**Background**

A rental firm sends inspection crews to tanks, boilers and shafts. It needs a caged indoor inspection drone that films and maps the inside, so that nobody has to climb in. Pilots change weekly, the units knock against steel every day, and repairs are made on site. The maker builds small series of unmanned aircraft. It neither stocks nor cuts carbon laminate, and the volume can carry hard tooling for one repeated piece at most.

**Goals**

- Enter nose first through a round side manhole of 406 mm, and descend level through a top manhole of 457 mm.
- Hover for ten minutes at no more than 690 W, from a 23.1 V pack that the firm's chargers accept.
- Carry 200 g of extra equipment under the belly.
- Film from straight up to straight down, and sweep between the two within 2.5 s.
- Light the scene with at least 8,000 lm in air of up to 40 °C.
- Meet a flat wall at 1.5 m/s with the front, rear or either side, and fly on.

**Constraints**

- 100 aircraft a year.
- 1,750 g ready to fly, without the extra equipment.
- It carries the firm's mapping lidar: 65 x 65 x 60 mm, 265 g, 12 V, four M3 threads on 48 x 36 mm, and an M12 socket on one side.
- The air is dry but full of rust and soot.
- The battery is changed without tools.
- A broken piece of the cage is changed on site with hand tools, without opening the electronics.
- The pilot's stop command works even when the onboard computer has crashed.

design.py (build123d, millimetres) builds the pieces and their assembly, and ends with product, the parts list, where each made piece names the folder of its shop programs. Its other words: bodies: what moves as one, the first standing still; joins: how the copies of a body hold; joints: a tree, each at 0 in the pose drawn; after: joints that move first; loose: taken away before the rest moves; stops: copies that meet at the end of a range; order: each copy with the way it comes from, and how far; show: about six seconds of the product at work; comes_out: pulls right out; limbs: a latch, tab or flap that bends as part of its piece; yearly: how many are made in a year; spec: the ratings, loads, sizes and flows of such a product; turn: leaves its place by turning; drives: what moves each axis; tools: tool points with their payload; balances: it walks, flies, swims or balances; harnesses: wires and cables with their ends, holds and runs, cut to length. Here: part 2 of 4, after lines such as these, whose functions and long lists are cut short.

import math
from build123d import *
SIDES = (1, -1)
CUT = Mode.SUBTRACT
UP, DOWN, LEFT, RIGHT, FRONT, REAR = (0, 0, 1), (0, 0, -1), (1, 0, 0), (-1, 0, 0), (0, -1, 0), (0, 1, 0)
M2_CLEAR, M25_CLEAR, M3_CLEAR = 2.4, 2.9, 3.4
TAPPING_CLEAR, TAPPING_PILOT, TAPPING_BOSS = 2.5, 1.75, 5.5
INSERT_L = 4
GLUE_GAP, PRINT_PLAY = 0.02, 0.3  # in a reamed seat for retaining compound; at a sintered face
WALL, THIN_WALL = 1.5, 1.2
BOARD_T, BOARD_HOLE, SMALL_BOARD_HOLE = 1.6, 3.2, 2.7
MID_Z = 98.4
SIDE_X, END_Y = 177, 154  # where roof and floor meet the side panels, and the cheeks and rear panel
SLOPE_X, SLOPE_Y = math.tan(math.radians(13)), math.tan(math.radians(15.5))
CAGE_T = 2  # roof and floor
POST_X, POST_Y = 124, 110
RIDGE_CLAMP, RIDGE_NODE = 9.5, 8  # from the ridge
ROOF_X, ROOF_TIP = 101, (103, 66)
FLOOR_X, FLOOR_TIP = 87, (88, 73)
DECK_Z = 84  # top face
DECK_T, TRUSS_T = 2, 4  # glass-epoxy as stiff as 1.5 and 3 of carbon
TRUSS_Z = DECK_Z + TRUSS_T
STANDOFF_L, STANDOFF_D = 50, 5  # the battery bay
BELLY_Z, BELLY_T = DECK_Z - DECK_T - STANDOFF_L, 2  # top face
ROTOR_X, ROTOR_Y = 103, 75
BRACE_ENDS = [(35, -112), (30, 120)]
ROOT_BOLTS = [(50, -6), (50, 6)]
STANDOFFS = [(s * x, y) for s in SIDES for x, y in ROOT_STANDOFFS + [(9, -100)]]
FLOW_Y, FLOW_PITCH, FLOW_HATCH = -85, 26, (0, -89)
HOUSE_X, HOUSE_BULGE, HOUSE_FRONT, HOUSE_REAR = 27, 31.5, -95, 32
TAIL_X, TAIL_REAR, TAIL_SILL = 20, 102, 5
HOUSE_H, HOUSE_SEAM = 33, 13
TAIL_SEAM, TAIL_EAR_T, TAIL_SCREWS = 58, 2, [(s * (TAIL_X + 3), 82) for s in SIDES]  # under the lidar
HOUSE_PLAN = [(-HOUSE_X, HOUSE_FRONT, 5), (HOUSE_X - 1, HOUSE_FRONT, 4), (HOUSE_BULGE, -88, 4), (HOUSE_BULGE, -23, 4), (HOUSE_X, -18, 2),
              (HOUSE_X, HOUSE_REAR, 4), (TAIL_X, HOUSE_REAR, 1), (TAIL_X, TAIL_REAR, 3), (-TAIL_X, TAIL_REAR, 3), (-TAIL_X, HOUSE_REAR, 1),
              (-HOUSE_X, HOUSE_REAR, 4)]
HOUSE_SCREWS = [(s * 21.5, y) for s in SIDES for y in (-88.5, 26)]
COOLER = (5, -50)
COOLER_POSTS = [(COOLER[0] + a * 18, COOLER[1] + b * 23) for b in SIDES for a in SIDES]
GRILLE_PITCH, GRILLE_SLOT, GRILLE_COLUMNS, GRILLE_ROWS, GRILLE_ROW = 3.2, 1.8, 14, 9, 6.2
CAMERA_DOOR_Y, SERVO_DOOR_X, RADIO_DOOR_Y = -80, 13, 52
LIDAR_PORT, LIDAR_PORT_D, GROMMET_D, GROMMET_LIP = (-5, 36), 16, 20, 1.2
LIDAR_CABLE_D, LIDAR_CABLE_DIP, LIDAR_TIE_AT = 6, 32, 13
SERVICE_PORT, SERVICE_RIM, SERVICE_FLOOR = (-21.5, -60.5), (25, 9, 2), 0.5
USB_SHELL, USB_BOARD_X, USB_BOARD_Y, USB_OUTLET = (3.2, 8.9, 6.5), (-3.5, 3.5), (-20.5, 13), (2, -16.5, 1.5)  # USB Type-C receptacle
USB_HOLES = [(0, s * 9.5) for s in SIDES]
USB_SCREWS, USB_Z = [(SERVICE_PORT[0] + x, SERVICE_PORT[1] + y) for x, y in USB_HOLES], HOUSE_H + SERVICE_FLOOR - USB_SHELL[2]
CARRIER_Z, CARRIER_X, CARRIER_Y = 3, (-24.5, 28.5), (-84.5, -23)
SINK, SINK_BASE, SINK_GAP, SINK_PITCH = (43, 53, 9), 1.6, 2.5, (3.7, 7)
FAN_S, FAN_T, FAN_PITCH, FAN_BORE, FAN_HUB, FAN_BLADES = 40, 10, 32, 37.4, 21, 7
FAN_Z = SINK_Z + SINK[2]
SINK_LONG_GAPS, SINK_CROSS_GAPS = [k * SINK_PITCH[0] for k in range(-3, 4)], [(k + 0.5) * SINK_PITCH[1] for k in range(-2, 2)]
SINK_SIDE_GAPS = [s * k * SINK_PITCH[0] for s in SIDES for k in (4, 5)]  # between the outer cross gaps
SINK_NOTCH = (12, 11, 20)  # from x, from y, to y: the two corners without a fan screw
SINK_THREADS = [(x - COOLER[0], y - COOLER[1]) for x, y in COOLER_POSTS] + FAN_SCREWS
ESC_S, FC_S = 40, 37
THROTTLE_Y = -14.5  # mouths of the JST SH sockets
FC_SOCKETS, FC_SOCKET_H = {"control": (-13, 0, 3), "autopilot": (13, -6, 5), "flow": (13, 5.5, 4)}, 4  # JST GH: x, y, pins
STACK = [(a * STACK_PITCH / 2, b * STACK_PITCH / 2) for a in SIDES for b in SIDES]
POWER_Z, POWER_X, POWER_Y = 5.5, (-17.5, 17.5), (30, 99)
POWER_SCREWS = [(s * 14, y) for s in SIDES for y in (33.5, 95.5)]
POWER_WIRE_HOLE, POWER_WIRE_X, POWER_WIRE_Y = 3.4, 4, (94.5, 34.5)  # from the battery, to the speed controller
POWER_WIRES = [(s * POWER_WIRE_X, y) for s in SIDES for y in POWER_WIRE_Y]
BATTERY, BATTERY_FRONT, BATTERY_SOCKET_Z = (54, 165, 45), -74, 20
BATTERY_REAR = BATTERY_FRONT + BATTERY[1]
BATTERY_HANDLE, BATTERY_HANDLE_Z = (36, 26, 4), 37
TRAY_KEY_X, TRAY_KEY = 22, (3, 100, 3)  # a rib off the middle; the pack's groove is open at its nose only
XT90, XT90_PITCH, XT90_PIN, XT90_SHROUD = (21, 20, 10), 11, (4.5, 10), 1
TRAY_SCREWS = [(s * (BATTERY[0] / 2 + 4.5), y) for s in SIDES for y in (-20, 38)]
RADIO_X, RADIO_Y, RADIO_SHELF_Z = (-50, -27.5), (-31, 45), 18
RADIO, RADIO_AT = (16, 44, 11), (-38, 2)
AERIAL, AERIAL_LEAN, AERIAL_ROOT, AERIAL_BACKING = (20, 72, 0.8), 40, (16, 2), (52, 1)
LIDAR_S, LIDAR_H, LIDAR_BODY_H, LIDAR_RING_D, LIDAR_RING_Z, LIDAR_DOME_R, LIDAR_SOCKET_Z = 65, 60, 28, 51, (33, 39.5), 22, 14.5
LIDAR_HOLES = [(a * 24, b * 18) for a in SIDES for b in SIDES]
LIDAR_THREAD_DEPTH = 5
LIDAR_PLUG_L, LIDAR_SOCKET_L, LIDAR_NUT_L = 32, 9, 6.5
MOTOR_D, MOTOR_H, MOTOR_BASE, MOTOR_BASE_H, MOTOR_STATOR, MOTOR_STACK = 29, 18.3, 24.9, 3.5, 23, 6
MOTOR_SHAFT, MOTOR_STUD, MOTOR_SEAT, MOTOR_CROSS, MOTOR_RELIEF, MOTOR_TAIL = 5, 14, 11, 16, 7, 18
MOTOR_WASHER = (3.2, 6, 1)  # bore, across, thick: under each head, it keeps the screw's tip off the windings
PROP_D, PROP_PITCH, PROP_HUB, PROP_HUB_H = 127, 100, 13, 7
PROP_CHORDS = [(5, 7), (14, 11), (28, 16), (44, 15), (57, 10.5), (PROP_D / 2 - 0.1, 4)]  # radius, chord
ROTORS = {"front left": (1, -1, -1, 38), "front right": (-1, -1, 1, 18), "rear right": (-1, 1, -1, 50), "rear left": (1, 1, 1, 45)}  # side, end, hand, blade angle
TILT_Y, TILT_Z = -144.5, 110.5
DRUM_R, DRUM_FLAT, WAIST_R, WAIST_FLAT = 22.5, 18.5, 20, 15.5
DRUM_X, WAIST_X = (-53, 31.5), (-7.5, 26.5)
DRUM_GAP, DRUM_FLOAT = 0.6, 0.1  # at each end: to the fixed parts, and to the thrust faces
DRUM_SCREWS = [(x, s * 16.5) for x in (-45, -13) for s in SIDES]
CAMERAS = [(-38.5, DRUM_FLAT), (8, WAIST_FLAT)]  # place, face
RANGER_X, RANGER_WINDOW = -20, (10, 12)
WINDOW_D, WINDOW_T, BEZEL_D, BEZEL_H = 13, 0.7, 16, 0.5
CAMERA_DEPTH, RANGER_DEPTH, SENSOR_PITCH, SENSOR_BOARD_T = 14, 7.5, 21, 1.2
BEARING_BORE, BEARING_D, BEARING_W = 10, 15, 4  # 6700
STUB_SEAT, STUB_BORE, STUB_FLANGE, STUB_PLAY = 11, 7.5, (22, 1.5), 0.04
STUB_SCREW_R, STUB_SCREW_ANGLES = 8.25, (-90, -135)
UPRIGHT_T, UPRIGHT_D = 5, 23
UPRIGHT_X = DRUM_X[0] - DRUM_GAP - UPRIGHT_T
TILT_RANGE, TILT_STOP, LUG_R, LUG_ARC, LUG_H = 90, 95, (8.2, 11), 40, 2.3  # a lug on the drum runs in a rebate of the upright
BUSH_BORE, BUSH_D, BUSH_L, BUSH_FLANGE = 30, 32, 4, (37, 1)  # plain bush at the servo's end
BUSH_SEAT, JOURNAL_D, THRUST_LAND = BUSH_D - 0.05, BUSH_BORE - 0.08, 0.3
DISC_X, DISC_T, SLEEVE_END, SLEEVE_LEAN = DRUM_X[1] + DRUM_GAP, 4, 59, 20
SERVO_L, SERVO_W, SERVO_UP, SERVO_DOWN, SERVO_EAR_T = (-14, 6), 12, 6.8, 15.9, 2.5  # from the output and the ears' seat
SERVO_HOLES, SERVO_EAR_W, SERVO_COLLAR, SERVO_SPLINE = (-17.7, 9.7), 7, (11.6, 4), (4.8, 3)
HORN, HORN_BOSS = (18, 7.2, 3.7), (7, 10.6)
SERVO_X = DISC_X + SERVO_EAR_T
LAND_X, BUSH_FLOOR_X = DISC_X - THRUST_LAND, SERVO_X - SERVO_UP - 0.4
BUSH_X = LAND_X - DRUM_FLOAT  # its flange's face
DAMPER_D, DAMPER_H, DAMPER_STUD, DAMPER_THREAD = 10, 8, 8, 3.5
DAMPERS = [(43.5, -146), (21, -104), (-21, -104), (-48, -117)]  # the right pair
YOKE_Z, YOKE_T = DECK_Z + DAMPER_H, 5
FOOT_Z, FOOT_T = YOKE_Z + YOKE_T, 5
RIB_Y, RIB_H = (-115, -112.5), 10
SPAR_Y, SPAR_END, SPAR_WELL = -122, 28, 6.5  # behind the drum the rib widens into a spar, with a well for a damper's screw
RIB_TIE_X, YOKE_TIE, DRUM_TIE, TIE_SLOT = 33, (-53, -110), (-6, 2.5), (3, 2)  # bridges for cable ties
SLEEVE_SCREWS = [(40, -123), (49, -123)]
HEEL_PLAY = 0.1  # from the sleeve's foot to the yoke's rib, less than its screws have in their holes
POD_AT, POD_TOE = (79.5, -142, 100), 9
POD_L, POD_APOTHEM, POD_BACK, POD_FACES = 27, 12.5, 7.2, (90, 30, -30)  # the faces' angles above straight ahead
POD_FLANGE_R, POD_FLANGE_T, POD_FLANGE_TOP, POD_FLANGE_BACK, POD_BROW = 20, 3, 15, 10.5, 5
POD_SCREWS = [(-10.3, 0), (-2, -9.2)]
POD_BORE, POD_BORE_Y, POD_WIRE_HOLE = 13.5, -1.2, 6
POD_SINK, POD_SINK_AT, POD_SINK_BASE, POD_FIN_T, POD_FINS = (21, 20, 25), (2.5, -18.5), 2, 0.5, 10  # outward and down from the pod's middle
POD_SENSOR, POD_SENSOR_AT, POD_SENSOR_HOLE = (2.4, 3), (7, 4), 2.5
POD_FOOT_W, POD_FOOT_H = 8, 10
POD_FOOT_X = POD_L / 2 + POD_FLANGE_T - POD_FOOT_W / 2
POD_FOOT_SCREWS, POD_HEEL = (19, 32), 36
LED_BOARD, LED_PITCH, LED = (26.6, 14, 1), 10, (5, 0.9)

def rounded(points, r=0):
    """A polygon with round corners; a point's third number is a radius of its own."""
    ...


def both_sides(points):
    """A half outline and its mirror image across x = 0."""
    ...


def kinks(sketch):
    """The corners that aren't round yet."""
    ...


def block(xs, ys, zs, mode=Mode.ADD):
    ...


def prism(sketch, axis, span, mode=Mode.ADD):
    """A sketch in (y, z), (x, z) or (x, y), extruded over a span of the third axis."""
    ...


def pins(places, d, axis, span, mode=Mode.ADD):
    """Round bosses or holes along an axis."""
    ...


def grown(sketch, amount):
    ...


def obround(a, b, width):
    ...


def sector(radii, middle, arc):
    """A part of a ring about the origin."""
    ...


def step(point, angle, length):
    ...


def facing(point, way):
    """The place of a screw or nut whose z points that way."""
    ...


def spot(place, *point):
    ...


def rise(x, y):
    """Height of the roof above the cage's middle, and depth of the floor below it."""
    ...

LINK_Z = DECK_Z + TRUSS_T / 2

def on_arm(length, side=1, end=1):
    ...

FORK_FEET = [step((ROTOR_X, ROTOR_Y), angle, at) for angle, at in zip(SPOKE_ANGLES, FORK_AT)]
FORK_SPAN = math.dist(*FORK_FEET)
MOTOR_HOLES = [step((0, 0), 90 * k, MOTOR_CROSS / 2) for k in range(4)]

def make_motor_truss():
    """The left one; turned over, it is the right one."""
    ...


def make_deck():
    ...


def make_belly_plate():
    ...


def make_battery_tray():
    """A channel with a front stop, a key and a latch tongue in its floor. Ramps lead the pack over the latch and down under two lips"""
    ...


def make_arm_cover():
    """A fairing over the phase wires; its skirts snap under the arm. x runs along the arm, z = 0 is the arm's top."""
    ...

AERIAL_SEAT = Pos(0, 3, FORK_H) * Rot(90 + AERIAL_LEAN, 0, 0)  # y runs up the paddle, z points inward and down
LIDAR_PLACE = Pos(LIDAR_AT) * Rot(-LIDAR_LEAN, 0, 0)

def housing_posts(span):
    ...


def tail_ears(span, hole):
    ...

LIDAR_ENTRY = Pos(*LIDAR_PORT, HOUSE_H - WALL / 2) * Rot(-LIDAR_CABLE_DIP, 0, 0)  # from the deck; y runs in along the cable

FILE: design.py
def housing_top():
    plan, under = rounded(HOUSE_PLAN), HOUSE_H - WALL
    tail = [(TAIL_SEAM, HOUSE_H), (68, 25), (TAIL_REAR + 1, 20), (TAIL_REAR + 1, HOUSE_H + 2), (TAIL_SEAM, HOUSE_H + 2)]  # it ducks under the lidar
    with BuildPart() as room:
        prism(grown(plan, -WALL), "z", (HOUSE_SEAM, under))
        prism(rounded([(y - 0.6, z - WALL) for y, z in tail]), "x", (-HOUSE_X, HOUSE_X), CUT)
    slots = [(COOLER[0] + at.position.X, COOLER[1] + at.position.Y) for at in GridLocations(GRILLE_PITCH, GRILLE_ROW, GRILLE_COLUMNS, GRILLE_ROWS)]
    slots = [(x, y) for x, y in slots if all(abs(x - px) > 4.5 or abs(y - py) > 4 for px, py in COOLER_POSTS) and (x < COOLER[0] or y < COOLER_POSTS[0][1])]
    with BuildSketch() as grille:
        with Locations(*slots):
            Rectangle(GRILLE_SLOT, GRILLE_ROW - 1)
    with BuildPart() as cover:
        prism(plan, "z", (HOUSE_SEAM, HOUSE_H))
        fillet(cover.faces().sort_by(Axis.Z)[-1].edges(), 2.2)
        prism(rounded(tail), "x", (-HOUSE_X, HOUSE_X), CUT)
        port = [(SERVICE_PORT[0], SERVICE_PORT[1] + s * SERVICE_RIM[0] / 2) for s in SIDES]
        prism(obround(*port, SERVICE_RIM[1]), "z", (under, HOUSE_H + SERVICE_RIM[2]))
        prism(rounded([(-3, -3), (9, -3), (9, 9), (-3, 9)], 1.5), "z", (under, HOUSE_H + 1))  # pad over the flight controller
        add(room.part, mode=CUT)
        housing_posts((HOUSE_SEAM, under))
        pins(HOUSE_SCREWS, M25_CLEAR, "z", (HOUSE_SEAM, HOUSE_H), CUT)
        pins(HOUSE_SCREWS, 5, "z", (HOUSE_H - 4, HOUSE_H), CUT)
        pins(COOLER_POSTS[:2], 5.6, "z", (FAN_Z - DECK_Z, HOUSE_H))  # two pillars stand on the heat sink
        pins(COOLER_POSTS[:2], M3_CLEAR, "z", (HOUSE_SEAM, HOUSE_H), CUT)
        prism(obround(*port, SERVICE_RIM[1] - 2 * THIN_WALL), "z", (HOUSE_H + SERVICE_FLOOR, HOUSE_H + SERVICE_RIM[2]), CUT)
        prism(Pos(SERVICE_PORT) * usb_section(-PRINT_PLAY), "z", (under, HOUSE_H + SERVICE_FLOOR), CUT)
        pins(USB_SCREWS, TAPPING_BOSS, "z", (USB_Z, under))
        pins(USB_SCREWS, TAPPING_PILOT, "z", (USB_Z, USB_Z + 5.5), CUT)
        pins([LIDAR_PORT], LIDAR_PORT_D, "z", (under, HOUSE_H), CUT)
        # the lidar cable's jacket is tied to this bridge
        sole = [spot(LIDAR_ENTRY, 0, LIDAR_TIE_AT + along, LIDAR_CABLE_D / 2 + 0.1)[1:] for along in (-2.8, 3.5)]
        prism(rounded([*sole, (sole[1][0] + 3.5, under), (sole[0][0], under)]), "x", (LIDAR_PORT[0] - 2, LIDAR_PORT[0] + 2))
        with Locations(LIDAR_ENTRY * Pos(0, LIDAR_TIE_AT, LIDAR_CABLE_D / 2 + WALL + TIE_SLOT[1] / 2)):
            Box(4, *TIE_SLOT, mode=CUT)
        for centre, width, top, axis, span in ((CAMERA_DOOR_Y, 9, 22, "x", (-HOUSE_X, 2 - HOUSE_X)), (SERVO_DOOR_X, 4, 17, "y", (HOUSE_FRONT, HOUSE_FRONT + 2)),
                                               (RADIO_DOOR_Y, 12, 29, "x", (-TAIL_X, 2 - TAIL_X))):  # doors for the camera, servo and radio leads
            prism(obround((centre, 0), (centre, top - width / 2), width), axis, span, CUT)
        block((-10, 10), (TAIL_REAR - 2, TAIL_REAR), (HOUSE_SEAM, 18), CUT)
        prism(grille.sketch, "z", (under, HOUSE_H), CUT)
    return cover.part


def make_housing_cover():
    with BuildPart() as cover:
        add(housing_top())
        split(bisect_by=Plane((0, TAIL_SEAM - PRINT_PLAY, 0), z_dir=FRONT))
    return cover.part


def make_tail_cover():
    with BuildPart() as cover:
        add(housing_top())
        split(bisect_by=Plane((0, TAIL_SEAM, 0), z_dir=REAR))
        tail_ears((HOUSE_SEAM, HOUSE_SEAM + TAIL_EAR_T), TAPPING_CLEAR)
    return cover.part


def make_heat_sink():
    """The fan blows down on fins that run fore and aft"""
    wide, long, high = SINK
    with BuildPart() as sink:
        block((-wide / 2, wide / 2), (-long / 2, long / 2), (0, high))
        with Locations(*[(x, 0, SINK_BASE + high / 2) for x in SINK_LONG_GAPS]):
            Box(SINK_GAP, long, high, mode=CUT)
        with Locations(*[(0, y, SINK_BASE + high / 2) for y in SINK_CROSS_GAPS]):
            Box(wide, SINK_GAP, high, mode=CUT)
        with Locations(*[(x, 0, SINK_BASE + high / 2) for x in SINK_SIDE_GAPS]):
            Box(SINK_GAP, 2 * SINK_CROSS_GAPS[-1], high, mode=CUT)
        for s in SIDES:
            block((s * SINK_NOTCH[0], s * wide), (-s * SINK_NOTCH[1], -s * SINK_NOTCH[2]), (SINK_BASE, high), CUT)
        pins(SINK_THREADS, 3, "z", (0, high), CUT)
    return sink.part


def board(xs, ys, holes, d):
    with BuildPart() as part:
        prism(rounded([(xs[0], ys[0]), (xs[1], ys[0]), (xs[1], ys[1]), (xs[0], ys[1])], 2), "z", (0, BOARD_T))
        pins(holes, d, "z", (0, BOARD_T), CUT)
    return part.part


def make_carrier_board():
    return board(CARRIER_X, CARRIER_Y, COOLER_POSTS, BOARD_HOLE)


def make_power_board():
    with BuildPart() as part:
        add(board(POWER_X, POWER_Y, POWER_SCREWS, SMALL_BOARD_HOLE))
        pins(POWER_WIRES, POWER_WIRE_HOLE, "z", (0, BOARD_T), CUT)
    return part.part


# ---------------------------------------------------------------- camera bar

TILT = Pos(0, TILT_Y, TILT_Z)
SERVO_SEAT = Rot(-SLEEVE_LEAN, 0, 0) * Plane((SERVO_X, 0, 0), DOWN, RIGHT).location  # from the tilt axis
HORN_Z = SERVO_UP + SERVO_COLLAR[1] + 0.5
HORN_FLANK = Rot(-SLEEVE_LEAN, 0, 0) * facing((SERVO_X - HORN_Z - 2.2, 0, 0), REAR)  # z runs along the horn's set screw
PODS = [Pos(s * POD_AT[0], *POD_AT[1:]) * Rot(0, 0, s * POD_TOE) for s in SIDES]
POD_FEET = [spot(pod, -s * POD_FOOT_X, y, 0)[:2] for pod, s in zip(PODS, SIDES) for y in POD_FOOT_SCREWS]
STUB_SCREWS = [step((0, 0), angle, STUB_SCREW_R) for angle in STUB_SCREW_ANGLES]  # y, z from the tilt axis
LED_SEATS = [Rot(90 - angle, 0, 0) * Pos(0, 0, POD_APOTHEM) for angle in POD_FACES]
DRUM_ROOM = (DRUM_X[0] + WALL, WAIST_X[1] - 1)


def drum_section(r, flat):
    with BuildSketch() as sketch:
        Circle(r)
        with Locations((-flat - r, 0)):
            Rectangle(2 * r, 2 * r, mode=CUT)
    return sketch.sketch


def drum_body():
    with BuildPart() as body:
        prism(drum_section(DRUM_R, DRUM_FLAT), "x", (DRUM_X[0], WAIST_X[0]))
        prism(drum_section(DRUM_R, DRUM_FLAT), "x", (WAIST_X[1], DRUM_X[1]))
        chamfer([e for face in body.faces().filter_by(Axis.X) for e in face.edges()], 0.5)
        prism(drum_section(WAIST_R, WAIST_FLAT), "x", WAIST_X)
    return body.part


def hollow_drum():
    with BuildPart() as drum:
        add(drum_body())
        prism(drum_section(DRUM_R - WALL, DRUM_FLAT - 2), "x", (DRUM_ROOM[0], WAIST_X[0] - WALL), CUT)
        prism(drum_section(WAIST_R - WALL, WAIST_FLAT - 2), "x", (WAIST_X[0] - WALL, DRUM_ROOM[1]), CUT)
    return drum.part


def make_drum_shell():
    """The front half with both end walls; the origin is on the tilt axis."""
    horn_end = SERVO_X - HORN_Z - HORN[2]
    with BuildPart() as shell:
        add(hollow_drum())
        block(DRUM_ROOM, (0, DRUM_R), (-DRUM_R, DRUM_R), CUT)
        for x, z in DRUM_SCREWS:
            block((x - 2.75, x + 2.75), (-DRUM_FLAT + 2, 0), (z - math.copysign(2.75, z), math.copysign(DRUM_R, z)))
        add(drum_body(), mode=Mode.INTERSECT)
        pins(DRUM_SCREWS, TAPPING_PILOT, "y", (-6, 0), CUT)
        # bearing seat at the right end
        pins([(0, 0)], BEARING_D + 4, "x", (DRUM_X[0], DRUM_X[0] + BEARING_W + 0.8))
        pins([(0, 0)], BEARING_D + GLUE_GAP, "x", (DRUM_X[0], DRUM_X[0] + BEARING_W), CUT)
        pins([(0, 0)], BEARING_D - 1.6, "x", (DRUM_X[0], DRUM_X[0] + BEARING_W + 1), CUT)
        chamfer(shell.faces().sort_by(Axis.X)[0].inner_wires()[0].edges(), 0.3)
        prism(sector(LUG_R, 90, LUG_ARC), "x", (DRUM_X[0] - LUG_H, DRUM_X[0]))
        # hub with the horn's pocket at the left end; a set screw presses the horn on the pocket's front flank
        pins([(0, 0)], SERVO_COLLAR[0] + 4, "x", (SERVO_X - HORN_Z - 1, DRUM_ROOM[1]))
        horn = [step((0, 0), 90 - SLEEVE_LEAN, s * (HORN[0] - HORN[1]) / 2) for s in SIDES]
        prism(obround(*horn, HORN[1] + 4), "x", (horn_end - 1.5, DRUM_ROOM[1]))
        with Locations(HORN_FLANK * Pos(0, 0, HORN_BOSS[1])):
            Cylinder(HORN_BOSS[0] / 2, HORN_BOSS[1], align=(Align.CENTER, Align.CENTER, Align.MAX))
            CounterBoreHole(M3_CLEAR / 2, 2, INSERT_L + 0.5, HORN_BOSS[1])
        prism(obround(*[step(end, -SLEEVE_LEAN, PRINT_PLAY / 2) for end in horn], HORN[1] + PRINT_PLAY), "x", (horn_end, DRUM_X[1]), CUT)
        prism(obround(*horn, HORN[1] + 1), "x", (SERVO_X - HORN_Z, DRUM_X[1]), CUT)
        pins([(0, 0)], 4.5, "x", (horn_end - 1.5, horn_end), CUT)
        pins([(0, 0)], SERVO_COLLAR[0] + 1.4, "x", (SERVO_X - HORN_Z, DRUM_X[1]), CUT)
        # seat of the plain bush, and a lip round its flange
        pins([(0, 0)], BUSH_SEAT, "x", (BUSH_FLOOR_X, DRUM_X[1]), CUT)
        pins([(0, 0)], BUSH_FLANGE[0] + 1, "x", (BUSH_X - BUSH_FLANGE[1], DRUM_X[1]), CUT)
        block((BUSH_X - BUSH_FLANGE[1], DRUM_X[1]), (-DRUM_R, 0), (-9, 9), CUT)
        # tie bridge: the wires twist along the axis, from the stub's mouth to here
        block((DRUM_TIE[0] - 2.6, DRUM_TIE[0] + 2.6), (1 - WAIST_FLAT, DRUM_TIE[1] - 1.7), (-1.5, 1.5))
        with Locations((DRUM_TIE[0], DRUM_TIE[1] - 4.2, 0)):
            Box(*TIE_SLOT, 3, mode=CUT)
        # windows, and the posts of the sensors behind them
        for x, face, depth in [(x, face, CAMERA_DEPTH) for x, face in CAMERAS] + [(RANGER_X, DRUM_FLAT, RANGER_DEPTH)]:
            posts = [(x, s * SENSOR_PITCH / 2) for s in SIDES]
            pins(posts, 5, "y", (1 - face, depth - face))
            pins(posts, TAPPING_PILOT, "y", (depth - face - 6, depth - face), CUT)
        for x, face in CAMERAS:
            pins([(x, 0)], BEZEL_D, "y", (-face - BEZEL_H, -face))
            pins([(x, 0)], WINDOW_D + PRINT_PLAY, "y", (-face - BEZEL_H, 1.1 - face), CUT)
            pins([(x, 0)], WINDOW_D - 3, "y", (-face, 2 - face), CUT)
        block((RANGER_X - RANGER_WINDOW[0] / 2, RANGER_X + RANGER_WINDOW[0] / 2), (-DRUM_FLAT, 2 - DRUM_FLAT), (-RANGER_WINDOW[1] / 2, RANGER_WINDOW[1] / 2), CUT)
    return shell.part


def make_drum_back():
    with BuildPart() as back:
        add(hollow_drum())
        for x, z in DRUM_SCREWS:
            block((x - 3.5, x + 3.5), (0, DRUM_R), (z - math.copysign(3.5, z), math.copysign(DRUM_R, z)))
        add(drum_body(), mode=Mode.INTERSECT)
        block((DRUM_ROOM[0] + 0.2, DRUM_ROOM[1] - 0.2), (0, DRUM_R), (-DRUM_R, DRUM_R), Mode.INTERSECT)
        pins(DRUM_SCREWS, TAPPING_CLEAR, "y", (0, 5), CUT)
        pins(DRUM_SCREWS, 4.8, "y", (4.5, DRUM_R), CUT)
    return back.part


def make_servo_sleeve():
    """The fixed disc at the drum's left end, the servo's sleeve and their foot; the origin is on the tilt axis.
    The drum runs on a journal round the servo, so that knocks go past the servo's shaft, through disc and foot to the yoke's rib."""
    lean = Rot(-SLEEVE_LEAN, 0, 0)
    half, low, high = SERVO_W / 2 + 0.2, -SERVO_L[1] - 0.2, -SERVO_L[0] + 0.2
    sole, heel = FOOT_Z - TILT_Z, RIB_Y[0] - HEEL_PLAY - TILT_Y
    with BuildPart() as sleeve:
        prism(drum_section(DRUM_R, DRUM_FLAT), "x", (DISC_X, DISC_X + DISC_T))
        chamfer([e for face in sleeve.faces().filter_by(Axis.X) for e in face.edges()], 0.5)
        pins([(0, 0)], BUSH_FLANGE[0] - 2, "x", (LAND_X, DISC_X))
        pins([(0, 0)], JOURNAL_D, "x", (LAND_X - BUSH_L, LAND_X))
        chamfer(sleeve.faces().sort_by(Axis.X)[0].edges(), 0.4)
        outline = rounded(both_sides([(half + THIN_WALL, low - THIN_WALL), (half + THIN_WALL, high + THIN_WALL)]), 1.5)
        prism(outline.rotate(Axis.Z, -SLEEVE_LEAN), "x", (DISC_X + DISC_T, SLEEVE_END))
        block((DISC_X + DISC_T, 53), (4, heel), (sole, sole + FOOT_T))
        prism(rounded([(4, sole), (14, sole), (14, sole + FOOT_T), (8, 1), (4, -6)]), "x", (DISC_X + DISC_T, 48))
        with Locations(lean):
            block((LAND_X - BUSH_L, SLEEVE_END - THIN_WALL), (-half, half), (low, high), CUT)
            block((LAND_X - BUSH_L, LAND_X), (-half, half), (0, JOURNAL_D / 2), CUT)
            block((LAND_X - BUSH_L, SERVO_X), (-SERVO_EAR_W / 2 - 0.2, SERVO_EAR_W / 2 + 0.2), (-SERVO_HOLES[1] - 2.7, -SERVO_HOLES[0] + 2.7), CUT)
            block((SERVO_X + SERVO_DOWN + 0.5, SLEEVE_END - THIN_WALL), (0, half + 2), (0, 7), CUT)  # the lead's door
        for s in SIDES:  # lightening
            prism(obround((s * 10.3, -3.5), (s * 10.3, 3.5), 4.5).rotate(Axis.Z, -SLEEVE_LEAN), "x", (LAND_X - BUSH_L, DISC_X + DISC_T - 2), CUT)
        pins([step((0, 0), 90 - SLEEVE_LEAN, -at) for at in SERVO_HOLES], M2_CLEAR, "x", (DISC_X, DISC_X + DISC_T), CUT)
        pins([(x, y - TILT_Y) for x, y in SLEEVE_SCREWS], TAPPING_CLEAR, "z", (sole, sole + FOOT_T), CUT)
    return sleeve.part


def make_yoke():
    """Carries drum, sleeve and pods on the dampers; z = 0 is its underside.
    A wall pushes it back against the housing; its full back and its spar then keep the stub in the drum's bearing."""
    axis, upright = (TILT_Y, TILT_Z - YOKE_Z), (UPRIGHT_X, UPRIGHT_X + UPRIGHT_T)
    heel, toe = (spot(PODS[0], POD_FOOT_W / 2 - POD_FOOT_X, y, 0)[:2] for y in (POD_HEEL + 1, POD_FOOT_SCREWS[0] - 6))
    with BuildPart() as yoke:
        prism(rounded([(-27, -98.5), (27, -98.5), heel, toe, (54, toe[1]), (49, -151), (38, -151), (36.6, SPAR_Y), (-39, SPAR_Y), (-43, -124),
                       (upright[1], -124, 1), (upright[1], toe[1], 0), (-toe[0], toe[1]), (-heel[0], heel[1])], 3), "z", (0, YOKE_T))
        block((upright[1], SPAR_END), (SPAR_Y, RIB_Y[1]), (YOKE_T, RIB_H))
        block((SPAR_END, 56), RIB_Y, (YOKE_T, RIB_H))
        with Locations((RIB_TIE_X, sum(RIB_Y) / 2, RIB_H - 3)):
            Box(TIE_SLOT[0], 3, TIE_SLOT[1], mode=CUT)
        with Locations((*YOKE_TIE, (YOKE_T + RIB_H) / 2)):
            Box(2.5, TIE_SLOT[0] + 2 * WALL, RIB_H - YOKE_T)
            Box(2.5, *TIE_SLOT, mode=CUT)
        prism(rounded([(TILT_Y - 4, 0), (-119, 0), (-119, YOKE_T + 1), (TILT_Y + 5.5, axis[1] + 7), (TILT_Y - 8.5, axis[1] - 2)]), "x", upright)
        pins([axis], UPRIGHT_D, "x", upright)
        prism(Pos(axis) * sector((LUG_R[0] - 0.5, UPRIGHT_D / 2 + 0.2), 90, 2 * TILT_STOP + LUG_ARC), "x", (DRUM_X[0] - LUG_H - 0.5, upright[1]), CUT)
        pins([axis], STUB_SEAT, "x", upright, CUT)
        pins([(axis[0] + y, axis[1] + z) for y, z in STUB_SCREWS], TAPPING_PILOT, "x", upright, CUT)
        pins(SLEEVE_SCREWS, TAPPING_PILOT, "z", (0, YOKE_T), CUT)
        pins(POD_FEET, M25_CLEAR, "z", (0, YOKE_T), CUT)
        pins(DAMPERS, M3_CLEAR, "z", (0, YOKE_T), CUT)
        pins(DAMPERS[-1:], SPAR_WELL, "z", (YOKE_T, RIB_H), CUT)
    return yoke.part


STUB_D, STUB_BODY = BEARING_BORE - STUB_PLAY, STUB_SEAT - STUB_PLAY
STUB_L = STUB_FLANGE[1] + UPRIGHT_T + DRUM_GAP + BEARING_W
STUB_SHOULDER, STUB_CHAMFER, STUB_MOUTH = STUB_L - BEARING_W - DRUM_FLOAT, 0.3, 1


def make_stub():
    """The drum's hollow axle and the camera wires' bush. Its flange is screwed to the yoke; its shoulder stops the bearing's inner ring"""
    bore, seat, body, flange, c = STUB_BORE / 2, STUB_D / 2, STUB_BODY / 2, STUB_FLANGE[0] / 2, STUB_CHAMFER
    with BuildPart() as stub:
        with BuildSketch(Plane.XZ):
            Polygon((bore + STUB_MOUTH, 0), (flange, 0), (flange, STUB_FLANGE[1]), (body, STUB_FLANGE[1]), (body, STUB_SHOULDER), (seat, STUB_SHOULDER),
                    (seat, STUB_L - c), (seat - c, STUB_L), (bore + c, STUB_L), (bore, STUB_L - c), (bore, STUB_MOUTH), align=None)
        revolve(axis=Axis.Z)
        pins(STUB_SCREWS, TAPPING_CLEAR, "z", (0, STUB_FLANGE[1]), CUT)
    return stub.part


POD_CORNER = POD_APOTHEM / math.cos(math.radians(30))
POD_SECTION = [(POD_BACK, POD_APOTHEM), (-POD_CORNER / 2, POD_APOTHEM), (-POD_CORNER, 0), (-POD_CORNER / 2, -POD_APOTHEM), (POD_BACK, -POD_APOTHEM)]
POD_THREAD_DEPTH = 7


def make_pod_core():
    """Leads the 17 W of three LED boards to 90 cm2 of fins in the front rotor's intake: 2.1 K/W, or 36 K at full light.
    By its thermistor the computer dims the pod above 70 C, and above 50 C on the ground."""
    with BuildPart() as core:
        prism(rounded(POD_SECTION), "x", (-POD_L / 2, POD_L / 2))
        pins([(POD_BORE_Y, 0)], POD_BORE, "x", (-POD_L / 2, POD_L / 2), CUT)
        with Locations(*LED_SEATS):
            Cylinder(POD_WIRE_HOLE / 2, 2 * POD_APOTHEM, mode=CUT)
        pins([(0, 0)], POD_WIRE_HOLE, "z", (-POD_APOTHEM, 0), CUT)
        pins([POD_SENSOR_AT], POD_SENSOR_HOLE, "y", (0, POD_BACK), CUT)
        for s in SIDES:
            pins(POD_SCREWS, 2, "x", (s * POD_L / 2, s * (POD_L / 2 - POD_THREAD_DEPTH)), CUT)
    return core.part

def pod_flange(end, foot):
    """The guard at one end of a pod; the inner one has the foot that stands on the yoke."""
    span = (end * POD_L / 2, end * (POD_L / 2 + POD_FLANGE_T))
    with BuildSketch() as outline:
        Circle(POD_FLANGE_R)
        add(rounded([(-30, -30), (POD_FLANGE_BACK, -30), (POD_FLANGE_BACK, POD_FLANGE_TOP), (-30, POD_FLANGE_TOP)]), mode=Mode.INTERSECT)
        fillet(kinks(outline), 1.5)
    with BuildPart() as flange:
        prism(outline.sketch, "x", span)
        if foot:
            sole = FOOT_Z - POD_AT[2]
            block((span[1], span[1] - end * POD_FOOT_W), (POD_BACK + 0.1, POD_HEEL), (sole, sole + POD_FOOT_H))
            pins([(end * POD_FOOT_X, y) for y in POD_FOOT_SCREWS], M25_CLEAR, "z", (sole, sole + POD_FOOT_H), CUT)
            if end > 0:  # the camera wires turn here
                prism(rounded([(-4, sole + POD_FOOT_H, 3), (POD_FLANGE_R, sole + POD_FOOT_H), (POD_FLANGE_R, POD_FLANGE_R), (-4, POD_FLANGE_R)]), "x", span, CUT)
        else:  # a brow behind the top board
            block((span[0], end * (PRINT_PLAY - POD_L / 2)), (POD_BACK + PRINT_PLAY, POD_FLANGE_BACK), (POD_FLANGE_TOP - POD_BROW, POD_FLANGE_TOP))
        with Locations(*[facing((span[1], y, z), (end, 0, 0)) for y, z in POD_SCREWS]):
            CounterSinkHole(M2_CLEAR / 2, 2.25, POD_FLANGE_T, 90)
    return flange.part


def make_left_pod_mount():
    return pod_flange(-1, True)


def make_right_pod_mount():
    return pod_flange(1, True)


def make_left_pod_guard():
    return pod_flange(1, False)


def make_right_pod_guard():
    return pod_flange(-1, False)


def make_led_board():
    with BuildPart() as part:
        with BuildSketch():
            RectangleRounded(*LED_BOARD[:2], 0.5)
        extrude(amount=LED_BOARD[2])
    return part.part


# ---------------------------------------------------------------- bought units

def make_motor_base():
    with BuildPart() as base:
        with BuildSketch():
            Circle(MOTOR_BASE / 2)
            with PolarLocations(MOTOR_BASE / 2, 4, 45):
                Circle(4.2, mode=CUT)
            with Locations(Rot(0, 0, 45) * Pos(MOTOR_TAIL / 2, 0)):
                Rectangle(MOTOR_TAIL, 6)  # sleeve over the three leads
        extrude(amount=MOTOR_BASE_H)
        pins([(0, 0)], 9.2, "z", (0, MOTOR_H - 3))  # bearing tube
        pins(MOTOR_HOLES, 3, "z", (0, MOTOR_BASE_H), CUT)
        pins([(0, 0)], 4.1, "z", (0, MOTOR_H), CUT)
    return base.part


def make_motor_windings():
    with BuildPart() as stator:
        with Locations((0, 0, (MOTOR_BASE_H + MOTOR_H - 2.6) / 2)):
            Cylinder(MOTOR_STATOR / 2, MOTOR_STACK)
            Cylinder(MOTOR_STATOR / 2 - 1, MOTOR_H - 3.4 - MOTOR_BASE_H)
            Cylinder(4.6, MOTOR_H, mode=CUT)
            with PolarLocations(9.7, 12):
                Box(7, 0.9, MOTOR_H, mode=CUT)
    return stator.part


def make_motor_bell():
    with BuildPart() as bell:
        pins([(0, 0)], MOTOR_D, "z", (MOTOR_BASE_H + 2, MOTOR_H - 1))
        chamfer(bell.edges().sort_by(Axis.Z)[-1], 1)
        pins([(0, 0)], MOTOR_STATOR + 0.5, "z", (0, MOTOR_H - 2.5), CUT)
        pins([step((0, 0), 60 * k, 8.7) for k in range(6)], 5.4, "z", (0, MOTOR_H), CUT)
        pins([(0, 0)], MOTOR_SEAT, "z", (MOTOR_H - 2.5, MOTOR_H))
        pins([(0, 0)], 4, "z", (0.5, MOTOR_H))
        pins([(0, 0)], MOTOR_SHAFT, "z", (MOTOR_H, MOTOR_H + MOTOR_STUD))
        chamfer(bell.edges().sort_by(Axis.Z)[-1], 0.5)
    return bell.part


def make_propeller(hand):
    """Three blades; hand 1 lifts when it turns anticlockwise, seen from above."""
    with BuildPart() as blade:
        for r, chord in PROP_CHORDS:
            lean = min(math.atan(PROP_PITCH / (2 * math.pi * r)), math.radians(36))
            with BuildSketch(Plane((r, 0, 0), (0, math.cos(lean), hand * math.sin(lean)), LEFT)):
                with BuildLine():
                    ThreePointArc((-chord / 2, 0), (0, 0.03 * chord + 1.9 - r / 50), (chord / 2, 0))
                    ThreePointArc((chord / 2, 0), (0, 0.03 * chord), (-chord / 2, 0))
                make_face()
        loft()
    with BuildPart() as propeller:
        Cylinder(PROP_HUB / 2, PROP_HUB_H)
        with PolarLocations(0, 3):
            add(blade.part)
        Hole(MOTOR_SHAFT / 2 + 0.03)
    return propeller.part


def make_lidar_body():
    half = LIDAR_S / 2
    with BuildPart() as body:
        prism(rounded(both_sides([(half, 0), (half, LIDAR_BODY_H, 10)])), "y", (-half, half))
        prism(rounded(both_sides([(half, 0), (half, LIDAR_BODY_H, 4)])), "x", (-half, half), Mode.INTERSECT)
        prism(rounded(both_sides([(half, -half), (half, half)]), 5), "z", (0, LIDAR_BODY_H), Mode.INTERSECT)
        with Locations((0, 0, 8 + LIDAR_BODY_H / 2)):
            with GridLocations(LIDAR_S, 5.5, 2, 9):
                Box(12, 3, LIDAR_BODY_H, mode=CUT)  # between the cooling fins
        with BuildSketch(Plane.XY.offset(4.5)):  # seam of the base
            Rectangle(LIDAR_S + 1, LIDAR_S + 1)
            RectangleRounded(LIDAR_S - 1, LIDAR_S - 1, 4.5, mode=CUT)
        extrude(amount=0.5, mode=CUT)
        with Locations((0, 0, (LIDAR_BODY_H + LIDAR_RING_Z[0]) / 2 - 0.5)):
            Cone(LIDAR_RING_D / 2 + 0.8, LIDAR_RING_D / 2 - 2, LIDAR_RING_Z[0] - LIDAR_BODY_H + 1)
        pins([(0, 0)], LIDAR_RING_D, "z", LIDAR_RING_Z)
        pins([step((0, 0), 10 * k, LIDAR_RING_D / 2 + 0.4) for k in range(36)], 1.8, "z", LIDAR_RING_Z, CUT)
        pins(LIDAR_HOLES, 3, "z", (0, LIDAR_THREAD_DEPTH), CUT)
    return body.part


def make_lidar_dome():
    with BuildPart() as dome:
        with Locations((0, 0, LIDAR_H - LIDAR_DOME_R)):
            Sphere(LIDAR_DOME_R)
        split(bisect_by=Plane.XY.offset(LIDAR_RING_Z[1]))
    return dome.part


def make_lidar_socket():
    """M12, 12 pins; z = 0 is the lidar's front face."""
    with BuildPart() as socket:
        prism(rounded(both_sides([(9, -9), (9, 9)]), 2.5), "z", (0, 2))
        corners = [(a * 6.5, b * 6.5) for a in SIDES for b in SIDES]
        pins(corners, 3.2, "z", (2, 2.4))  # heads of the plate's screws
        pins(corners, 1.4, "z", (1.4, 2.4), CUT)
        pins([(0, 0)], 12, "z", (2, LIDAR_SOCKET_L))
        pins([(0, 0)], 8.4, "z", (2, LIDAR_SOCKET_L), CUT)
    return socket.part


def make_lidar_plug():
    with BuildPart() as plug:
        with BuildSketch(Plane.XZ):
            Polygon((0, -6), (4.1, -6), (4.1, 0), (6, 0), (6, -LIDAR_NUT_L), (7.5, -LIDAR_NUT_L), (7.5, 7), (6.8, 7.5), (7.3, 9), (7.3, 17), (5.5, 22),
                    (4.2, LIDAR_PLUG_L), (0, LIDAR_PLUG_L), align=None)
        revolve(axis=Axis.Z)
    return plug.part


def make_servo_case():
    """z = 0 is the seat of its ears; the output is on the z axis."""
    with BuildPart() as case:
        block(SERVO_L, (-SERVO_W / 2, SERVO_W / 2), (-SERVO_DOWN, SERVO_UP))
        fillet(case.edges().filter_by(Axis.Z), 2)
        block((SERVO_HOLES[0] - 2.5, SERVO_HOLES[1] + 2.5), (-SERVO_EAR_W / 2, SERVO_EAR_W / 2), (0, SERVO_EAR_T))
        pins([(x, 0) for x in SERVO_HOLES], 2, "z", (0, SERVO_EAR_T), CUT)
        pins([(0, 0)], SERVO_COLLAR[0], "z", (SERVO_UP, SERVO_UP + SERVO_COLLAR[1]))
        pins([(0, 0)], SERVO_SPLINE[0] + 0.1, "z", (SERVO_UP - 2, HORN_Z), CUT)
    return case.part


def make_servo_output():
    """The splined shaft with its double horn and horn screw."""
    reach = (HORN[0] - HORN[1]) / 2
    with BuildPart() as output:
        pins([(0, 0)], SERVO_SPLINE[0], "z", (SERVO_UP - 2, HORN_Z))
        prism(obround((-reach, 0), (reach, 0), HORN[1]), "z", (HORN_Z, HORN_Z + HORN[2]))
        chamfer(output.faces().sort_by(Axis.Z)[-1].edges(), 0.4)
        pins([(0, 0)], 3.6, "z", (HORN_Z, HORN_Z + HORN[2] + 1))
    return output.part


def ring(bore, d, height, edge=0):
    with BuildPart() as part:
        pins([(0, 0)], d, "z", (0, height))
        if edge:
            chamfer(part.edges().filter_by(GeomType.CIRCLE), edge)
        pins([(0, 0)], bore, "z", (0, height), CUT)
    return part.part


def slab(size, r=0.5):
    with BuildPart() as part:
        with BuildSketch():
            RectangleRounded(*size[:2], r)
        extrude(amount=size[2])
    return part.part


SENSOR_SOCKET = (0, 4.5, -SENSOR_BOARD_T - 3)


def sensor_board(wide):
    """The board of a sensor in the drum, which looks along +z, with a JST SH socket behind."""
    block((-wide / 2, wide / 2), (-13, 13), (-SENSOR_BOARD_T, 0))
    block((-3, 3), (SENSOR_SOCKET[1] - 1.5, SENSOR_SOCKET[1] + 1.5), (SENSOR_SOCKET[2], -SENSOR_BOARD_T))
    pins([(0, s * SENSOR_PITCH / 2) for s in SIDES], TAPPING_CLEAR, "z", (-SENSOR_BOARD_T, 0), CUT)


def make_camera():
    front = CAMERA_DEPTH - 2.2
    with BuildPart() as camera:
        sensor_board(18)
        block((-7.5, 7.5), (-7.5, 7.5), (0, 4))
        pins([(0, 0)], 12, "z", (4, front - 3))  # M12 x 0.5 lens
        pins([(0, 0)], 14, "z", (front - 3, front))
        with Locations((0, 0, front - 0.5)):
            Cone(3, 5, 1, mode=CUT)
    return camera.part


def make_rangefinder():
    front, wide, high = RANGER_DEPTH - 1, RANGER_WINDOW[0] / 2 - 0.2, RANGER_WINDOW[1] / 2 - 0.2
    with BuildPart() as ranger:
        sensor_board(12)
        block((-wide, wide), (-high, high), (0, front))
        pins([(0, s * 2.7) for s in SIDES], 4, "z", (front - 1, front), CUT)
    return ranger.part


def make_flow_sensor():
    with BuildPart() as sensor:
        add(slab((FLOW_PITCH + 6, 16, 6), 2))
        prism(obround((-4.5, 0), (4.5, 0), 9), "z", (-3, 0))
        pins([(s * 4.5, 0) for s in SIDES], 5.5, "z", (-3, -2.4), CUT)
        pins([(s * FLOW_PITCH / 2, 0) for s in SIDES], 2, "z", (0, 5), CUT)
        block((-4, 4), (-6, -2), (6, 8))
    return sensor.part


def make_fan_frame():
    with BuildPart() as frame:
        add(slab((FAN_S, FAN_S, FAN_T), 3.4))
        pins([(0, 0)], FAN_BORE, "z", (0, FAN_T), CUT)
        pins([(0, 0)], FAN_HUB, "z", (0, 2))
        pins([(0, 0)], 6, "z", (2, 7))
        with PolarLocations((FAN_BORE + FAN_HUB) / 4, 3, 30):
            Box(10, 3.8, 2, align=(Align.CENTER, Align.CENTER, Align.MIN))
        pins([(a * FAN_PITCH / 2, b * FAN_PITCH / 2) for a in SIDES for b in SIDES], 3.5, "z", (0, FAN_T), CUT)
    return frame.part


def make_fan_rotor():
    with BuildPart() as rotor:
        with Locations((0, 0, 6)):
            with PolarLocations(14, FAN_BLADES):
                Box(10, 9, 0.7, rotation=(38, 0, 0))
        pins([(0, 0)], FAN_BORE - 1.2, "z", (0, FAN_T), Mode.INTERSECT)
        pins([(0, 0)], FAN_HUB, "z", (2.4, FAN_T - 0.5))
        pins([(0, 0)], 6.1, "z", (2, 7), CUT)
    return rotor.part


def make_speed_controller():
    with BuildPart() as esc:
        add(slab((ESC_S, ESC_S, BOARD_T), 3))
        pins(STACK, BOARD_HOLE, "z", (0, BOARD_T), CUT)
        with Locations((0, 0, BOARD_T / 2)):
            with GridLocations(6, 7, 4, 3):
                Box(5, 6, BOARD_T + 2)  # MOSFETs on both sides
        block((-5, 5), (THROTTLE_Y, THROTTLE_Y + 4), (BOARD_T, BOARD_T + 3))
    return esc.part


def make_flight_controller():
    with BuildPart() as controller:
        add(slab((FC_S, FC_S, BOARD_T), 3))
        pins(STACK, BOARD_HOLE, "z", (0, BOARD_T), CUT)
        block((-5, 5), (-3, 7), (BOARD_T, BOARD_T + 1.4))  # processor
        block((-1.5, 1.5), (10, 13), (BOARD_T, BOARD_T + 1))  # inertial sensor
        block((-5, 5), (THROTTLE_Y, THROTTLE_Y + 4), (BOARD_T, BOARD_T + 3))
        for x, y, poles in FC_SOCKETS.values():
            with Locations((x, y, BOARD_T + FC_SOCKET_H / 2)):
                Box(4, 1.25 * poles + 3.25, FC_SOCKET_H)
    return controller.part


def make_radio():
    with BuildPart() as radio:
        add(slab(RADIO, 1))
        with Locations((0, -6, RADIO[2])):
            with GridLocations(3, 0, 5, 1):
                Box(1.6, 28, 4, mode=CUT)
    return radio.part


def xt90_section():
    """Two corners are cut off, so that it mates one way round."""
    x, z = XT90[0] / 2, XT90[2] / 2
    return rounded([(-x, -z), (x - 2.5, -z), (x, 2.5 - z), (x, z - 2.5), (x - 2.5, z), (-x, z)])


def make_battery():
    wide, long, high = BATTERY
    with BuildPart() as pack:
        block((-wide / 2, wide / 2), (0, long), (0, high))
        fillet(pack.edges().filter_by(Axis.Y), 2)
        chamfer(pack.faces().sort_by(Axis.Y)[0].edges(), 1.5)
        half = TRAY_KEY[0] / 2 + 0.5
        prism(Pos(TRAY_KEY_X, 0) * rounded(both_sides([(half + 1, 0), (half, 4), (half, TRAY_KEY[1] + 2)])), "z", (0, TRAY_KEY[2] + 0.5), CUT)
        handle = rounded(both_sides([(BATTERY_HANDLE[0] / 2, long - BATTERY_HANDLE[2]), (BATTERY_HANDLE[0] / 2, long + BATTERY_HANDLE[1], 10)]))
        prism(handle - grown(handle, -BATTERY_HANDLE[2]), "z", (BATTERY_HANDLE_Z, BATTERY_HANDLE_Z + BATTERY_HANDLE[2]))
        pins([(s * XT90_PITCH / 2, BATTERY_SOCKET_Z) for s in SIDES], XT90_PIN[0] + 0.1, "y", (long - XT90_PIN[1], long), CUT)
        groove = grown(xt90_section(), 0.1) - grown(xt90_section(), -XT90_SHROUD - 0.1)
        prism(Pos(0, BATTERY_SOCKET_Z) * groove, "y", (long - XT90_PIN[1], long), CUT)
    return pack.part


def make_battery_plug():
    with BuildPart() as plug:
        prism(xt90_section(), "y", (-XT90_PIN[1], XT90[1]))
        prism(grown(xt90_section(), -XT90_SHROUD), "y", (-XT90_PIN[1], 0), CUT)
        pins([(s * XT90_PITCH / 2, 0) for s in SIDES], XT90_PIN[0], "y", (-XT90_PIN[1], 0))
    return plug.part


def make_damper(d=DAMPER_D, high=DAMPER_H, stud_length=DAMPER_STUD):
    """Only rubber joins its stud to its tapped insert."""
    with BuildPart() as damper:
        pins([(0, 0)], d, "z", (0, high))
        fillet(damper.edges().filter_by(GeomType.CIRCLE), d / 4 - 1)
        pins([(0, 0)], 3, "z", (-stud_length, 0))
        pins([(0, 0)], 3, "z", (high - DAMPER_THREAD, high), CUT)
    return damper.part


def make_drum_bush():
    """z = 0 is the face of its flange."""
    with BuildPart() as bush:
        pins([(0, 0)], BUSH_D, "z", (0, BUSH_L))
        chamfer(bush.edges().sort_by(Axis.Z)[-1], 0.4)
        pins([(0, 0)], BUSH_FLANGE[0], "z", (0, BUSH_FLANGE[1]))
        pins([(0, 0)], BUSH_BORE, "z", (0, BUSH_L), CUT)
    return bush.part


def make_lidar_grommet():
    """Its skin is drawn where the slanting cable pushes it; z = 0 is the middle of the cover."""
    half = WALL / 2 + GROMMET_LIP
    with BuildPart() as grommet:
        pins([(0, 0)], GROMMET_D, "z", (-half, half))
        fillet(grommet.edges().filter_by(GeomType.CIRCLE), 0.7)
        add(Pos(0, 0, -WALL / 2) * ring(LIDAR_PORT_D, GROMMET_D + 1, WALL), mode=CUT)
        for s in SIDES:
            pins([(0, 0)], LIDAR_PORT_D - 2, "z", (s * 0.3, s * half), CUT)
        Cylinder(LIDAR_CABLE_D / 2 + 0.05, 2 * GROMMET_D, rotation=(90 - LIDAR_CABLE_DIP, 0, 0), mode=CUT)
    return grommet.part


def usb_section(inset=0):
    reach = (USB_SHELL[1] - USB_SHELL[0]) / 2
    return obround((0, -reach), (0, reach), USB_SHELL[0] - 2 * inset)


def make_service_socket():
    """z = 0 is the top of its board."""
    x, y, z = USB_OUTLET
    with BuildPart() as unit:
        block(USB_BOARD_X, USB_BOARD_Y, (-BOARD_T, 0))
        pins(USB_HOLES, TAPPING_CLEAR, "z", (-BOARD_T, 0), CUT)
        prism(usb_section(), "z", (0, USB_SHELL[2]))
        prism(usb_section(0.3), "z", (0.3, USB_SHELL[2]), CUT)
        block((-0.35, 0.35), (-3.35, 3.35), (0, USB_SHELL[2] - 1.5))  # tongue
        block((x - 4, x), (y - 3, y + 3), (0, 2 * z))  # JST SH socket
    return unit.part


def make_pod_thermistor():
    with BuildPart() as bead:
        pins([(0, 0)], POD_SENSOR[0], "z", (0, POD_SENSOR[1]))
        fillet(bead.edges().sort_by(Axis.Z)[0], 0.6)
    return bead.part


def make_pod_sink():
    """It stands on z = 0 with its base at y = 0; the air runs down between its fins."""
    wide, deep, high = POD_SINK
    pitch = (wide - POD_FIN_T) / (POD_FINS - 1)
    with BuildPart() as sink:
        block((-wide / 2, wide / 2), (0, POD_SINK_BASE), (0, high))
        with Locations((0, deep / 2, high / 2)):
            with GridLocations(pitch, 0, POD_FINS, 1):
                Box(POD_FIN_T, deep, high)
    return sink.part


def make_window():
    with BuildPart() as window:
        pins([(0, 0)], WINDOW_D, "z", (0, WINDOW_T))
    return window.part


def make_insert(d):
    with BuildPart() as insert:
        pins([(0, 0)], d + 1, "z", (-INSERT_L, 0))
        pins([(0, 0)], d, "z", (-INSERT_L, 0), CUT)
    return insert.part


def make_screw(standard, d, length):
    """The origin is under the head, or in the top face of a countersunk one; the shank points to -z."""
    head, high = {"ISO7380": (1.9 * d, 0.55 * d), "ISO4762": (1.4 * d + 1, d), "ISO10642": (2.24 * d, 0), "TAPPING": (4.2, 1.8)}[standard]
    tip = [(0, -length), (0.2, -length), (d / 2, 0.8 * d - length)] if standard == "TAPPING" else [(0, -length), (0.38 * d, -length), (d / 2, 0.12 * d - length)]
    if standard == "ISO10642":
        crown = [(d / 2, (d - head) / 2), (head / 2, 0)]
    elif standard == "ISO4762":
        crown = [(d / 2, 0), (head / 2, 0), (head / 2, 0.9 * high), (0.46 * head, high)]
    else:
        crown = [(d / 2, 0), (head / 2, 0), (head / 2, 0.25 * high), (0.4 * head, 0.7 * high), (0.25 * head, high)]
    with BuildPart() as screw:
        with BuildSketch(Plane.XZ):
            Polygon(*tip, *crown, (0, high), align=None)
        revolve(axis=Axis.Z)
        with BuildSketch(Plane.XY.offset(high)):
            RegularPolygon(0.38 * d, 6)
        extrude(amount=-0.4 * d, mode=CUT)
    return screw.part


def make_set_screw(d, length):
    """ISO 4026; the origin is in its top face."""
    with BuildPart() as screw:
        pins([(0, 0)], d, "z", (-length, 0))
        chamfer(screw.edges().sort_by(Axis.Z)[0], 0.12 * d)
        with BuildSketch():
            RegularPolygon(d / 4, 6, major_radius=False)
        extrude(amount=-0.65 * d, mode=CUT)
    return screw.part


def make_nut(d, flats, height):
    """ISO 4032"""
    with BuildPart() as nut:
        with BuildSketch():
            RegularPolygon(flats / 2, 6, major_radius=False)
            Circle(d / 2, mode=CUT)
        extrude(amount=height)
    return nut.part


def make_lock_nut(d, flats, hexagon, height):
    with BuildPart() as nut:
        with BuildSketch():
            RegularPolygon(flats / 2, 6, major_radius=False)
        extrude(amount=hexagon)
        pins([(0, 0)], 0.94 * flats, "z", (hexagon, height))
        chamfer(nut.edges().sort_by(Axis.Z)[-1], 0.4)
        pins([(0, 0)], d, "z", (0, height), CUT)
    return nut.part


# ---------------------------------------------------------------- places

QUARTERS = [(side, end, level) for end in (-1, 1) for level in SIDES for side in SIDES]  # roof, floor, rear roof, rear floor
CORNERS = [(side, end) for side, end, _, _ in ROTORS.values()]


def clamp_pair(side, end, level, spots):
    """A clamp and its mirror image on the edge between the roof or floor and a side panel (x = SIDE_X) or an end panel; z runs from the first to the second."""
    wall, along = (Vector(side, 0, 0), Vector(0, end, -level * SLOPE_Y)) if spots[0][0] == SIDE_X else (Vector(0, end, 0), Vector(side, 0, -level * SLOPE_X))
    inward = -wall - Vector(side * SLOPE_X, end * SLOPE_Y, level).normalized()
    along *= -level * math.copysign(1, inward.cross(along).Z)
    points = [Vector(side * x, end * y, MID_Z + level * rise(x, y)) for x, y in spots]
    return [Plane(point, inward.cross(along), along).location for point in sorted(points, key=along.dot)]


SIDE_CLAMPS = [place for quarter in QUARTERS for place in clamp_pair(*quarter, [(SIDE_X, RIDGE_CLAMP), (SIDE_X, POST_Y)])]
END_CLAMPS = [place for side, end, level in QUARTERS
              for place in clamp_pair(side, end, level, [(RIDGE_CLAMP if end > 0 else ROOF_X + 1 if level > 0 else FLOOR_X + 1, END_Y), (POST_X, END_Y)])]
LINKS = [place for side, end in CORNERS for place in (Plane((side * (SIDE_X - CAGE_T / 2), end * POST_Y, LINK_Z), (side, 0, 0), UP).location,
                                                      Plane((side * POST_X, end * (END_Y - CAGE_T / 2), LINK_Z), (0, end, 0), UP).location)]
MOTORS = [Pos(side * ROTOR_X, end * ROTOR_Y, DECK_Z) * Rot(0, 0, math.degrees(math.atan2(-end, -side)) + 45) * Rot(180, 0, 0) for side, end in CORNERS]
PROPS = [Pos(side * ROTOR_X, end * ROTOR_Y, DECK_Z - MOTOR_H - PROP_HUB_H / 2) * Rot(0, 0, angle) for side, end, _, angle in ROTORS.values()]
ARM_COVERS = [Plane((*on_arm(0, side, end), TRUSS_Z), Vector(on_arm(1, side, end)) - Vector(on_arm(0, side, end)), UP).location for side, end in CORNERS]
FORK_MIDDLE = [(a + b) / 2 for a, b in zip(*FORK_FEET)]
FORKS = [Pos(s * FORK_MIDDLE[0], FORK_MIDDLE[1], TRUSS_Z) * Rot(0, 0, s * math.degrees(math.asin((FORK_FEET[0][1] - FORK_FEET[1][1]) / FORK_SPAN))) for s in SIDES]
AERIALS = [fork * AERIAL_SEAT * Pos(0, AERIAL[1] / 2, -AERIAL[2]) for fork in FORKS]
SENSORS = [TILT * Pos(x, depth - face, 0) * Rot(90, 0, 0) for x, face, depth in [(*CAMERAS[0], CAMERA_DEPTH), (*CAMERAS[1], CAMERA_DEPTH), (RANGER_X, DRUM_FLAT, RANGER_DEPTH)]]
LED_BOARDS = [pod * seat for pod in PODS for seat in LED_SEATS]
THERMISTORS = [pod * facing((POD_SENSOR_AT[0], POD_BACK - 0.1, POD_SENSOR_AT[1]), FRONT) for pod in PODS]
STUB_PLACE = TILT * Pos(UPRIGHT_X - STUB_FLANGE[1], 0, 0) * Plane.YZ.location
LIDAR_SOCKET = LIDAR_PLACE * Pos(0, -LIDAR_S / 2, LIDAR_SOCKET_Z) * Rot(90, 0, 0)
BATTERY_SOCKET = Pos(0, BATTERY_REAR, BELLY_Z + THIN_WALL + BATTERY_SOCKET_Z)
FRAME_BOLTS = [(s * x, y) for s in SIDES for x, y in ROOT_BOLTS + BRACE_ENDS]
MOTOR_SCREWS = [(side * ROTOR_X + x, end * ROTOR_Y + y) for side, end in CORNERS for x, y in MOTOR_HOLES]
UNDER_DECK, UNDER_BELLY, SHELF_Z = DECK_Z - DECK_T, BELLY_Z - BELLY_T, TRUSS_Z + RADIO_SHELF_Z


def placed(piece, places):
    return [place * piece for place in places]


def level_with(points, z, way=UP):
    return [facing((x, y, z), way) for x, y in points]


if __name__ == "__main__":
    short_tapping, long_tapping = make_screw("TAPPING", 2.2, 6.5), make_screw("TAPPING", 2.2, 9.5)
    m3 = {length: make_screw("ISO7380", 3, length) for length in (6, 8, 10, 12, 14, 20)}
    m25_nut, m3_nut, camera = make_lock_nut(2.5, 5, 2, 2.75), make_lock_nut(3, 5.5, 2.4, 4), make_camera()
    plain_nut = make_nut(3, 5.5, 2.4)
    on_tilt_axis = TILT * Pos(DRUM_X[0], 0, 0) * Rot(0, 90, 0)
    assembly = Compound(children=[
        Pos(0, 0, DECK_Z) * make_deck(),  # Deck-1
        *placed(make_motor_truss(), [Pos(0, 0, LINK_Z) * Rot(0, turn, 0) for turn in (0, 180)]),  # Motor truss
        *placed(m3[12], level_with(FRAME_BOLTS, TRUSS_Z)),  # Frame bolt
        *placed(m3_nut, level_with(FRAME_BOLTS, UNDER_DECK, DOWN)),  # Frame nut
        *placed(ring(3, STANDOFF_D, STANDOFF_L, 0.3), level_with(STANDOFFS, BELLY_Z)),  # Standoff
        *placed(m3[12], [Pos(x, y, TRUSS_Z if abs(x) > HOUSE_X else DECK_Z) for x, y in STANDOFFS]),  # Standoff screw
        Pos(0, 0, BELLY_Z) * make_belly_plate(),  # Belly plate-1
        *placed(m3[8], level_with(STANDOFFS, UNDER_BELLY, DOWN)),  # Belly screw
        Pos(0, 0, BELLY_Z) * make_battery_tray(),  # Battery tray-1
        *placed(long_tapping, level_with(TRAY_SCREWS, UNDER_BELLY, DOWN)),  # Tray screw
        Pos(0, BATTERY_FRONT, BELLY_Z + THIN_WALL) * make_battery(),  # Battery-1
        BATTERY_SOCKET * make_battery_plug(),  # Battery plug-1
        Pos(0, FLOW_Y, BELLY_Z) * make_flow_sensor(),  # Flow sensor-1
        *placed(make_screw("ISO4762", 2, 6), level_with([(s * FLOW_PITCH / 2, FLOW_Y) for s in SIDES], UNDER_BELLY, DOWN)),  # Flow screw

        *placed(make_motor_base(), MOTORS),  # Motor base
        *placed(make_motor_windings(), MOTORS),  # Motor windings
        *placed(make_motor_bell(), MOTORS),  # Motor bell
        *placed(ring(*MOTOR_WASHER), level_with(MOTOR_SCREWS, TRUSS_Z)),  # Motor washer
        *placed(m3[8], level_with(MOTOR_SCREWS, TRUSS_Z + MOTOR_WASHER[2])),  # Motor screw
        *placed(make_propeller(-1), PROPS[::2]),  # Propeller CW
        *placed(make_propeller(1), PROPS[1::2]),  # Propeller CCW
        *placed(make_lock_nut(5, 8, 4.7, 6.2), [motor * Pos(0, 0, MOTOR_H + PROP_HUB_H) for motor in MOTORS]),  # Propeller nut
        *placed(make_arm_cover(), ARM_COVERS),  # Arm cover
